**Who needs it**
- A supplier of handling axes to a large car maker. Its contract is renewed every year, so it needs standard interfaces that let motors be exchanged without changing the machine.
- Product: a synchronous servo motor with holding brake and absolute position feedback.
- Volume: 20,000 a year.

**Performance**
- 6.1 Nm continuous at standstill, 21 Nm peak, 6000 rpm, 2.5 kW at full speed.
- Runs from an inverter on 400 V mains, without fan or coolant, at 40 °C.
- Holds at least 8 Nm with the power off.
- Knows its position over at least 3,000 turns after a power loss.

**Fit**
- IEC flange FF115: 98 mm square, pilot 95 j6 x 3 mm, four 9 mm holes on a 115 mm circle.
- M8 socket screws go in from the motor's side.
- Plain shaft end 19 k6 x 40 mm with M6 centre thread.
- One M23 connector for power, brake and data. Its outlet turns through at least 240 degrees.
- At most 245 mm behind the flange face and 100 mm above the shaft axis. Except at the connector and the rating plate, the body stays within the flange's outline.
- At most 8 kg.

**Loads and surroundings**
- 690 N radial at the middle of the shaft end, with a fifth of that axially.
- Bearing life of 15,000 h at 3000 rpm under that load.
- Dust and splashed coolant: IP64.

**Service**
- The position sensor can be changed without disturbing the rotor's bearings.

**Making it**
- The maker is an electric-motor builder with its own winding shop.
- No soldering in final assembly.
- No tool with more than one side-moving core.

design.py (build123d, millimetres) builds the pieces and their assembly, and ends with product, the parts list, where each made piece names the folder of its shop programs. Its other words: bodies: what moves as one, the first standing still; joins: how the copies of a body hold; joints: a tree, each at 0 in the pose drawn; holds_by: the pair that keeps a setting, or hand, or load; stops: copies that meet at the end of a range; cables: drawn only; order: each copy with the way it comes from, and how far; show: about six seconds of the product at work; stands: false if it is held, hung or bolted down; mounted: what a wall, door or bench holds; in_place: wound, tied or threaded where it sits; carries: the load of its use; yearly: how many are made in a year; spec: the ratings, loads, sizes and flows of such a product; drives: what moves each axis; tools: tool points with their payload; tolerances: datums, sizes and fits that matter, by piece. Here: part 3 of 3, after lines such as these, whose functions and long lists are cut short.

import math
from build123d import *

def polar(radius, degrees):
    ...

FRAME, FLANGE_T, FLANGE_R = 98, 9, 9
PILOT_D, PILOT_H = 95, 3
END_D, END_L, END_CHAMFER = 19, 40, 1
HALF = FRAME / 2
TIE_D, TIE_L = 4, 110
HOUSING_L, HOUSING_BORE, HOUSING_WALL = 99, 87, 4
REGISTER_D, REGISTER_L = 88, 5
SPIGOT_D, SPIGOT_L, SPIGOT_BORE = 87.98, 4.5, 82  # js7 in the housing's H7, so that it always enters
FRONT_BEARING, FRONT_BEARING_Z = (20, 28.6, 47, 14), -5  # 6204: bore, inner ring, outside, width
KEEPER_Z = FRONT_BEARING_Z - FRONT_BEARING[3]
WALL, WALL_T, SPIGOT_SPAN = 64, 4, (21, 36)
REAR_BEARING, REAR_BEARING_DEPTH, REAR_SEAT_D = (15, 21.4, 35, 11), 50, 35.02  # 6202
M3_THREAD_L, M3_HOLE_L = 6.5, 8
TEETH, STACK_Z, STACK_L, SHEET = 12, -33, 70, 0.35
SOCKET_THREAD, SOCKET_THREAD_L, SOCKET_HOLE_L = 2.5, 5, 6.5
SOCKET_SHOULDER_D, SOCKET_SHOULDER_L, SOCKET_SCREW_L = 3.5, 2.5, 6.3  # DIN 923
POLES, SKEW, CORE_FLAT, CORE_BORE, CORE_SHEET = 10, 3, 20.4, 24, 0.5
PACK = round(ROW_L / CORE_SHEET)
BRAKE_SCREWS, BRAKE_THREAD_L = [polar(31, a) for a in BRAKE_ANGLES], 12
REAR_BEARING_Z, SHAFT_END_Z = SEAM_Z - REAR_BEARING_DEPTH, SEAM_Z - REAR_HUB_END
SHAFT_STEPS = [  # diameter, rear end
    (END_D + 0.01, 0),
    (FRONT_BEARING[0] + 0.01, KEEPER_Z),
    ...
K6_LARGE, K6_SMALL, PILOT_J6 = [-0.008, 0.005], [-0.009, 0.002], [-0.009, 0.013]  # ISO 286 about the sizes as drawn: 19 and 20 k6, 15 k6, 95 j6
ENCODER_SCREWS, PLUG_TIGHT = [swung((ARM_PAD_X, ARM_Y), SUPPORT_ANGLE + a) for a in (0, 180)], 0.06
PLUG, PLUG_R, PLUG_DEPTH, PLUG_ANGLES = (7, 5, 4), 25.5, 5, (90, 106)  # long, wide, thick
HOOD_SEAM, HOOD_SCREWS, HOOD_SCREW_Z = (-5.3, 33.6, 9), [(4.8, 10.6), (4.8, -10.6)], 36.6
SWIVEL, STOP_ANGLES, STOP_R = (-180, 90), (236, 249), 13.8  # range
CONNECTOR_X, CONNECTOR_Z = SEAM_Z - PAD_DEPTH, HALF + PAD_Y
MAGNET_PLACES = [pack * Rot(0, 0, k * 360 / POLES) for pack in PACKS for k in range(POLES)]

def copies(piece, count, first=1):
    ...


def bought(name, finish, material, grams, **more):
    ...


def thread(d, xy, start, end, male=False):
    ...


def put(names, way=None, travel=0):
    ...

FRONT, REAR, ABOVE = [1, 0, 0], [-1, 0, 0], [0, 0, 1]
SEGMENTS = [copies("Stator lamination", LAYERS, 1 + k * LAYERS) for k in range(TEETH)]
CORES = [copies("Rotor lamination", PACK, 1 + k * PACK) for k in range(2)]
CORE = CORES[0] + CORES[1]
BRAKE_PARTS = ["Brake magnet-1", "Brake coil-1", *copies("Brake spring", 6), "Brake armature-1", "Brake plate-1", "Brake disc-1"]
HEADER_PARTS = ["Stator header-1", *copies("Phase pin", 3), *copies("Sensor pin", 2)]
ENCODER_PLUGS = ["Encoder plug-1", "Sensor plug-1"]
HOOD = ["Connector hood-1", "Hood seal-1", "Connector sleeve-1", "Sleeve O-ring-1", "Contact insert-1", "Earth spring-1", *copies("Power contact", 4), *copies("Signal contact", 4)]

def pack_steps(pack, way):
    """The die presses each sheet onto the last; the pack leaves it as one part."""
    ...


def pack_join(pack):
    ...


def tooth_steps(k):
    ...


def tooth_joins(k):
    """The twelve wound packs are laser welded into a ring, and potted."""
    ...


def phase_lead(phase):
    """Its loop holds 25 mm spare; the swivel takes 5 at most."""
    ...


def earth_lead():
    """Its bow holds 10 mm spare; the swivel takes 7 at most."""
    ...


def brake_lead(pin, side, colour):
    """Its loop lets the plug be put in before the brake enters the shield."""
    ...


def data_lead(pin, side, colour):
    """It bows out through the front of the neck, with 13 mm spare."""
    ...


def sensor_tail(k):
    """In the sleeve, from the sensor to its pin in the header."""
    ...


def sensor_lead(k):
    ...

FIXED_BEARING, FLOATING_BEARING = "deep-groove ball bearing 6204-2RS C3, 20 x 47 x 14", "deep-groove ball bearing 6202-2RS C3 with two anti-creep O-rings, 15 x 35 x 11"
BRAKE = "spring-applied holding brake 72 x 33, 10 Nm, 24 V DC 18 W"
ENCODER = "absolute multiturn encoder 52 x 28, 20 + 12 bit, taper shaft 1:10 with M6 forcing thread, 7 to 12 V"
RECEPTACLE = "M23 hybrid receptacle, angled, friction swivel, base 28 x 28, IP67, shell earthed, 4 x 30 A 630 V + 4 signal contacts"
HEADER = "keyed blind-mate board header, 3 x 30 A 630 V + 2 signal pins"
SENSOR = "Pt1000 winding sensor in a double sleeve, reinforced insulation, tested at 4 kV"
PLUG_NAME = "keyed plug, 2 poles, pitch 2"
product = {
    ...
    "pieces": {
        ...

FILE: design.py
        "Stator potting": bought("filled epoxy potting resin, class H", "#7a3b22 plastic", "epoxy resin", 100),
        "Temperature sensor": bought(SENSOR, "white plastic", "ceramic", 0.06),
        "Sensor sleeve": bought(SENSOR, "orange plastic", "polyimide", 0.12),
        "Stator header": bought(HEADER, "black plastic", "PBT-GF30 V0", 1.8),
        "Phase pin": bought(HEADER, "silver", "brass", 0.18),
        "Sensor pin": bought(HEADER, "gold", "brass", 0.02),
        "Stator socket": bought("keyed blind-mate socket with crimp contacts, 3 x 30 A 630 V + 2 signal", "black plastic", "PBT-GF30 V0", 2.6),
        "Front bearing inner ring": bought(FIXED_BEARING, "polished steel", "bearing steel 100Cr6", 55),
        "Front bearing outer ring": bought(FIXED_BEARING, "polished steel", "bearing steel 100Cr6", 55),
        "Rear bearing inner ring": bought(FLOATING_BEARING, "polished steel", "bearing steel 100Cr6", 22),
        "Rear bearing outer ring": bought(FLOATING_BEARING, "polished steel", "bearing steel 100Cr6", 23),
        "Bearing O-ring": bought(FLOATING_BEARING, "black rubber", "rubber FKM", 0.15),
        "Circlip": bought("circlip DIN 471 20 x 1.2", "blackened steel", "spring steel", 1.4, flexible=True),
        "Wave spring": bought("gap-type wave spring washer 34.4 x 28 x 0.5 for bearing 6202, 3.3 high free, 90 N at 2", "steel", "spring steel", 1.2, flexible=True),
        "Stator key": bought("parallel key DIN 6885 B 3 x 3 x 32", "steel", "steel", 2.2),
        "Brake key": bought("parallel key DIN 6885 A 6 x 6 x 14", "steel", "steel", 3.6),
        "Brake magnet": bought(BRAKE, "zinc steel", "steel", 420, threads=[thread(4, xy, 0, BRAKE_THREAD_L) for xy in BRAKE_SCREWS]),
        "Brake coil": bought(BRAKE, "copper", "copper", 85),
        "Brake spring": bought(BRAKE, "steel", "spring steel", 1),
        "Brake armature": bought(BRAKE, "blackened steel", "steel", 101),
        "Brake plate": bought(BRAKE, "zinc steel", "steel", 69),
        "Brake disc": bought(BRAKE, "brown plastic", "friction lining on steel", 33),
        "Brake hub": bought("toothed hub for the holding brake, bore 20 with keyway", "steel", "steel", 82),
        "Brake plug": bought(f"{PLUG_NAME}, coding C", "white plastic", "PA6", 0.3),
        "Encoder case": bought(ENCODER, "aluminium", "aluminium", 95, threads=[thread(3, xy, 0, -M3_THREAD_L) for xy in ENCODER_SCREWS]),
        "Encoder board": bought(ENCODER, "green plastic", "FR4", 6),
        "Encoder shaft": bought(ENCODER, "stainless steel", "stainless steel", 30),
        "Encoder plug": bought(f"{PLUG_NAME}, coding A", "white plastic", "PA6", 0.3),
        "Sensor plug": bought(f"{PLUG_NAME}, coding B", "white plastic", "PA6", 0.3),
        "Earth lug": bought("crimp ring lug M4, 1.5 mm2", "tin", "copper", 0.8),
        "Earth washer": bought("serrated lock washer DIN 6798 A 4.3", "zinc steel", "spring steel", 0.14),
        "Connector base": bought(RECEPTACLE, "#1d1c1b paint", "zinc", 18),
        "Connector elbow": bought(RECEPTACLE, "#1d1c1b paint", "zinc", 30, threads=[thread(2.5, xy, HOOD_SEAM[1], HOOD_SCREW_Z - 10) for xy in HOOD_SCREWS]),
        "Connector hood": bought(RECEPTACLE, "#1d1c1b paint", "zinc", 70),
        "Connector sleeve": bought(RECEPTACLE, "chrome", "brass", 16),
        "Sleeve O-ring": bought(RECEPTACLE, "black rubber", "rubber FKM", 0.2),
        "Swivel O-ring": bought(RECEPTACLE, "black rubber", "rubber FKM", 0.1),
        "Hood seal": bought(RECEPTACLE, "black rubber", "rubber FKM", 0.4),
        "Contact insert": bought(RECEPTACLE, "orange plastic", "PBT", 5),
        "Earth spring": bought(RECEPTACLE, "tin", "phosphor bronze", 0.2),
        "Power contact": bought(RECEPTACLE, "gold", "brass", 0.6),
        "Signal contact": bought(RECEPTACLE, "gold", "brass", 0.2),
        "Housing O-ring": bought("O-ring 98 x 1.5", "black rubber", "rubber FKM", 0.7),
        "Cover O-ring": bought("O-ring 82 x 1.5", "black rubber", "rubber FKM", 0.6),
        "Dowel": {"bought": "ISO2338 3x8"},
        "Housing screw": bought("motor tie bolt M4x110, 8.8, low socket head as DIN 7984", "blackened steel", "steel", 11.5, threads=[thread(TIE_D, (0, 0), 20 - TIE_L, -TIE_L, male=True)]),
        "Cover screw": bought("low-head socket screw DIN 7984 M3x10", "blackened steel", "steel", 0.8, threads=[thread(3, (0, 0), 0, -10, male=True)]),
        "Keeper screw": {"bought": "ISO10642 M3x10"},
        "Socket screw": bought("shoulder screw M2.5 as DIN 923, shoulder 3.5 x 2.5, hexagon socket", "blackened steel", "steel", 0.6,
                               threads=[thread(SOCKET_THREAD, (0, 0), -SOCKET_SHOULDER_L, -SOCKET_SCREW_L, male=True)]),
        "Brake screw": {"bought": "ISO4762 M4x30"},
        "Earth screw": {"bought": "ISO4762 M4x8"},
        "Encoder screw": bought("socket screw ISO 4762 M5x45 with locking patch", "blackened steel", "steel", 8, threads=[thread(5, (0, 0), -23, -45, male=True)]),
        "Support screw": {"bought": "ISO7380 M3x5"},
        "Connector screw": {"bought": "ISO4762 M2.5x8"},
    },
    "bodies": {
        "frame": ["Front flange-1"],
        "rotor": ["Shaft-1", *CORE, *copies("Magnet", 2 * POLES), "Magnet band-1", *copies("Balance ring", 2), "Front bearing inner ring-1", "Rear bearing inner ring-1",
                  *copies("Circlip", 2), "Brake key-1", "Brake hub-1", "Brake disc-1", "Encoder shaft-1", "Encoder screw-1"],
        "connector": ["Connector elbow-1", *HOOD, *copies("Connector screw", 2, 5)],
    },
    # The earth screw and the connector's screws bear on bare metal and carry the earth. All others go in with thread locker; it isn't listed
    "joins": [
        *[join for k in range(TEETH) for join in tooth_joins(k)],
        [SEGMENTS[0][-1], "Stator housing-1", "press"],
        ["Stator key-1", "Stator housing-1", "glue"],
        *[["Stator potting-1", part, "glue"] for part in ("Stator housing-1", SEGMENTS[1][-1], "Wiring board-1", "Stator header-1", "Sensor sleeve-1")],
        *[[pin, "Wiring board-1", "solder"] for pin in copies("Phase pin", 3)],
        *[[pin, "Stator header-1", "press"] for pin in HEADER_PARTS[1:]],  # the pins' barbs aren't drawn
        *[pack_join(pack) for pack in CORES],
        *[[part, "Shaft-1", "press"] for part in (*CORE, *copies("Balance ring", 2), "Front bearing inner ring-1", "Rear bearing inner ring-1", "Brake hub-1")],
        *[[f"Balance ring-{k + 1}", pack[-1], "glue"] for k, pack in enumerate(CORES)],
        *[[f"Magnet-{row * POLES + k + 1}", CORES[row][PACK // 2], "glue"] for row in range(2) for k in range(POLES)],
        ["Magnet band-1", "Magnet-1", "glue"],
        *[[circlip, "Shaft-1", "snap"] for circlip in copies("Circlip", 2)],
        *[[dowel, "Stator housing-1", "press"] for dowel in copies("Dowel", 2)],
        ["Dowel-3", "Brake magnet-1", "press"], ["Brake plug-1", "Brake magnet-1", "press"],
        ["Rating plate-1", "Stator housing-1", "glue"],
        *[[plug, "Encoder case-1", "press"] for plug in ENCODER_PLUGS],
    ],
    "joints": [
        {"name": "shaft", "type": "hinge", "on": "frame", "moves": "rotor", "at": [0, 0, HALF], "axis": FRONT},
        {"name": "connector swivel", "type": "hinge", "on": "frame", "moves": "connector", "at": [CONNECTOR_X, 0, CONNECTOR_Z], "axis": ABOVE, "range": list(SWIVEL),
         "holds_by": ["Connector elbow-1", "Connector base-1"]},
    ],
    "stops": [{"joint": "connector swivel", "at": end, "between": ["Connector elbow-1", "Connector base-1"]} for end in SWIVEL],
    # 128 turns a phase (0.69 ohm hot) link 0.09 Wb cold: 345 V between phases at 6000 rpm. With hot magnets that is 0.87 Nm/A: 6.1 Nm at 7 A and 101 W,
    # 7.2 Nm at 8.3 A and 150 W (the 100 K rating), 22 Nm at 30 A rms. 4 Nm at 6000 rpm lose 50 W in copper, 65 W in iron and 20 W in bearings and magnets.
    "drives": [{"joint": "shaft", "by": ["Coil-1", "Magnet-1"], "rated": 6.1, "peak": 21, "speed": 36000, "brake": True}],
    "tools": [{"on": "Shaft-1", "at": [END_L / 2, 0, HALF], "payload_kg": 70}],  # a motor has no payload: this is its radial load, 690 N
    # Rails, all from the inverter in its cabinet through the one M23 connector:
    #   U, V, W  400 to 480 V AC, 7 A at standstill, 30 A rms at peak torque: three leads of 1.5 mm2 to the stator's socket; header and wiring board join the coils in star
    #   PE       1.5 mm2 to the lug on the rear shield; the earth spring bonds the connector's shell
    #   brake    24 V DC, 0.75 A from the inverter's brake output: two leads to the brake's plug; without it the springs hold the shaft
    #   encoder  7 to 12 V DC, 0.15 A on the data pair: to the first plug; the Pt1000 is read through the stator's socket and the second
    #   stop     the inverter's safe torque off cuts U, V, W and the brake's rail; the fuses are in its cabinet
    "cables": [
        phase_lead("U"), phase_lead("V"), phase_lead("W"), earth_lead(),
        brake_lead("brake+", 1, "red plastic"), brake_lead("brake-", -1, "blue plastic"),
        data_lead("data+", -1, "grey plastic"), data_lead("data-", 1, "brown plastic"),
        sensor_tail(0), sensor_tail(1), sensor_lead(0), sensor_lead(1),
    ],
    "order": [
        *[{"group": f"tooth {k + 1}", "steps": tooth_steps(k)} for k in range(TEETH)],
        {"group": "board", "steps": [put("Wiring board-1"), put(HEADER_PARTS, REAR, 10)]},
        {"group": "stator", "steps": [
            put("@tooth 1"), *[put(f"@tooth {k + 1}", FRONT, 100) for k in range(1, TEETH)],
            put(["Temperature sensor-1", "Sensor sleeve-1"], REAR, 15), put("@board", REAR, 10),
            put("Stator housing-1", FRONT, 100), put("Stator key-1", REAR, 50), put("Dowel-1", FRONT, 10), put("Dowel-2", REAR, 10),
            {"put": ["Stator potting-1"], "in_place": "poured"}]},
        {"group": "front pack", "steps": pack_steps(CORES[0], FRONT)}, {"group": "rear pack", "steps": pack_steps(CORES[1], REAR)},

        # Everything that is pressed on the shaft goes on here, with the shaft's other end on the anvil, so that no bearing carries the press
        {"group": "rotor", "steps": [
            put("Shaft-1"), put("Balance ring-1", REAR, 150), put("@front pack", REAR, 150), put("@rear pack", REAR, 115), put("Balance ring-2", REAR, 80),
            *[put(f"Magnet-{k + 1}", list(Plane(place).x_dir), 10) for k, place in enumerate(MAGNET_PLACES)],
            {"put": ["Magnet band-1"], "in_place": "wound"},
            put("Brake key-1", ABOVE, 10), put("Brake hub-1", REAR, 60), put("Circlip-2", REAR, 40),
            put(["Rear bearing inner ring-1", "Rear bearing outer ring-1", *copies("Bearing O-ring", 2)], REAR, 20),
            put("Bearing keeper-1", FRONT, 70), put(["Front bearing inner ring-1", "Front bearing outer ring-1"], FRONT, 65), put("Circlip-1", FRONT, 50)]},
        # The shield is wired while it is empty and open at both ends; the brake goes into it, in sight, and is released by its 24 V as its disc meets the hub
        {"group": "brake", "steps": [put(BRAKE_PARTS), put("Dowel-3", REAR, 10), put("Brake plug-1", REAR, 10)]},
        {"group": "shield", "steps": [
            put("Rear shield-1"),
            put("Connector gasket-1", ABOVE, 10), put(["Connector base-1", "Swivel O-ring-1", "Connector elbow-1"], ABOVE, 10), put(copies("Connector screw", 4), ABOVE, 45),
            put(HOOD, ABOVE, 35), put(copies("Connector screw", 2, 5), ABOVE, 15),
            put("Earth lug-1", FRONT, 70), put("Earth washer-1", FRONT, 70), put("Earth screw-1", FRONT, 75),
            put("Stator socket-1", FRONT, 35), put(copies("Socket screw", 2), FRONT, 35),
            put("Wave spring-1", FRONT, 75), put("@brake", FRONT, 60), put(copies("Brake screw", 3), REAR, 45), put("Housing O-ring-2", FRONT, 10)]},
        put("Front flange-1"), put("Housing O-ring-1", REAR, 15),
        put("@rotor", REAR, 70), put(copies("Keeper screw", 3), REAR, 100),
        put("@stator", REAR, 170),
        put("@shield", REAR, 80), put(copies("Housing screw", 4), REAR, 120),
        {"group": "encoder", "steps": [put(["Encoder case-1", "Encoder board-1", "Encoder shaft-1"]), put("Torque support-1", FRONT, 20), put(copies("Support screw", 2), FRONT, 20)]},
        put("@encoder", REAR, 25), put("Encoder screw-1", REAR, 55), put(copies("Support screw", 2, 3), REAR, 40),
        *[put(plug, [0, *polar(1, angle)], 4.5) for plug, angle in zip(ENCODER_PLUGS, PLUG_ANGLES)],
        put("Cover O-ring-1", REAR, 30), put("Encoder cover-1", REAR, 35), put(copies("Cover screw", 4), REAR, 35),
        put("Rating plate-1", [0, 1, 0], 5),
    ],
    "show": [
        {"move": {"connector swivel": -180}, "seconds": 1.2},
        {"move": {"connector swivel": 0}, "seconds": 1},
        {"move": {"shaft": 1080}, "seconds": 2, "steady": True},
        {"move": {"shaft": 720}, "seconds": 1},
        {"move": {"shaft": 810}, "seconds": 0.8},
    ],
    "carries": [{"on": ["Shaft-1"], "newtons": 690}],
    "tolerances": {
        "Stator housing": {"features": [{"at": [REGISTER_D / 2, 0, z], "size": "H7"} for z in (-SPIGOT_L / 2, SPIGOT_L / 2 - HOUSING_L)]},
        "Front flange": {"features": [{"at": [SPIGOT_D / 2, 0, -FLANGE_T - SPIGOT_L / 2], "size": "js7"}, {"at": [PILOT_D / 2, 0, PILOT_H / 2], "size": PILOT_J6}]},
        "Shaft": {"features": [{"at": [SHAFT_STEPS[k][0] / 2, 0, z], "size": band} for k, z, band in (
            (0, END_L / 2, K6_LARGE), (1, KEEPER_Z + FRONT_BEARING[3] / 2, K6_LARGE), (-1, REAR_BEARING_Z - REAR_BEARING[3] / 2, K6_SMALL))]},
        "Rear shield": {"features": [{"at": [*polar(SPIGOT_D / 2, sum(SPIGOT_SPAN) / 2), SPIGOT_L / 2], "size": "js7"}]},
    },
    "stands": False,
    "mounted": ["Front flange-1"],
    "spec": {
        "grams": 7000,
        "size": [259, FRAME, 139],
        "volts": 400, "watts": 2500, "ip": 64,
        "mates": [["Front flange-1", "PCD 115"], ["Shaft-1", "M6"]],
        "loads": [{"on": "Shaft-1", "newtons": 690, "way": [0, 0, -1], "at": [END_L / 2, 0, HALF]}, {"joint": "shaft", "newton_metres": 21}],
    },
}
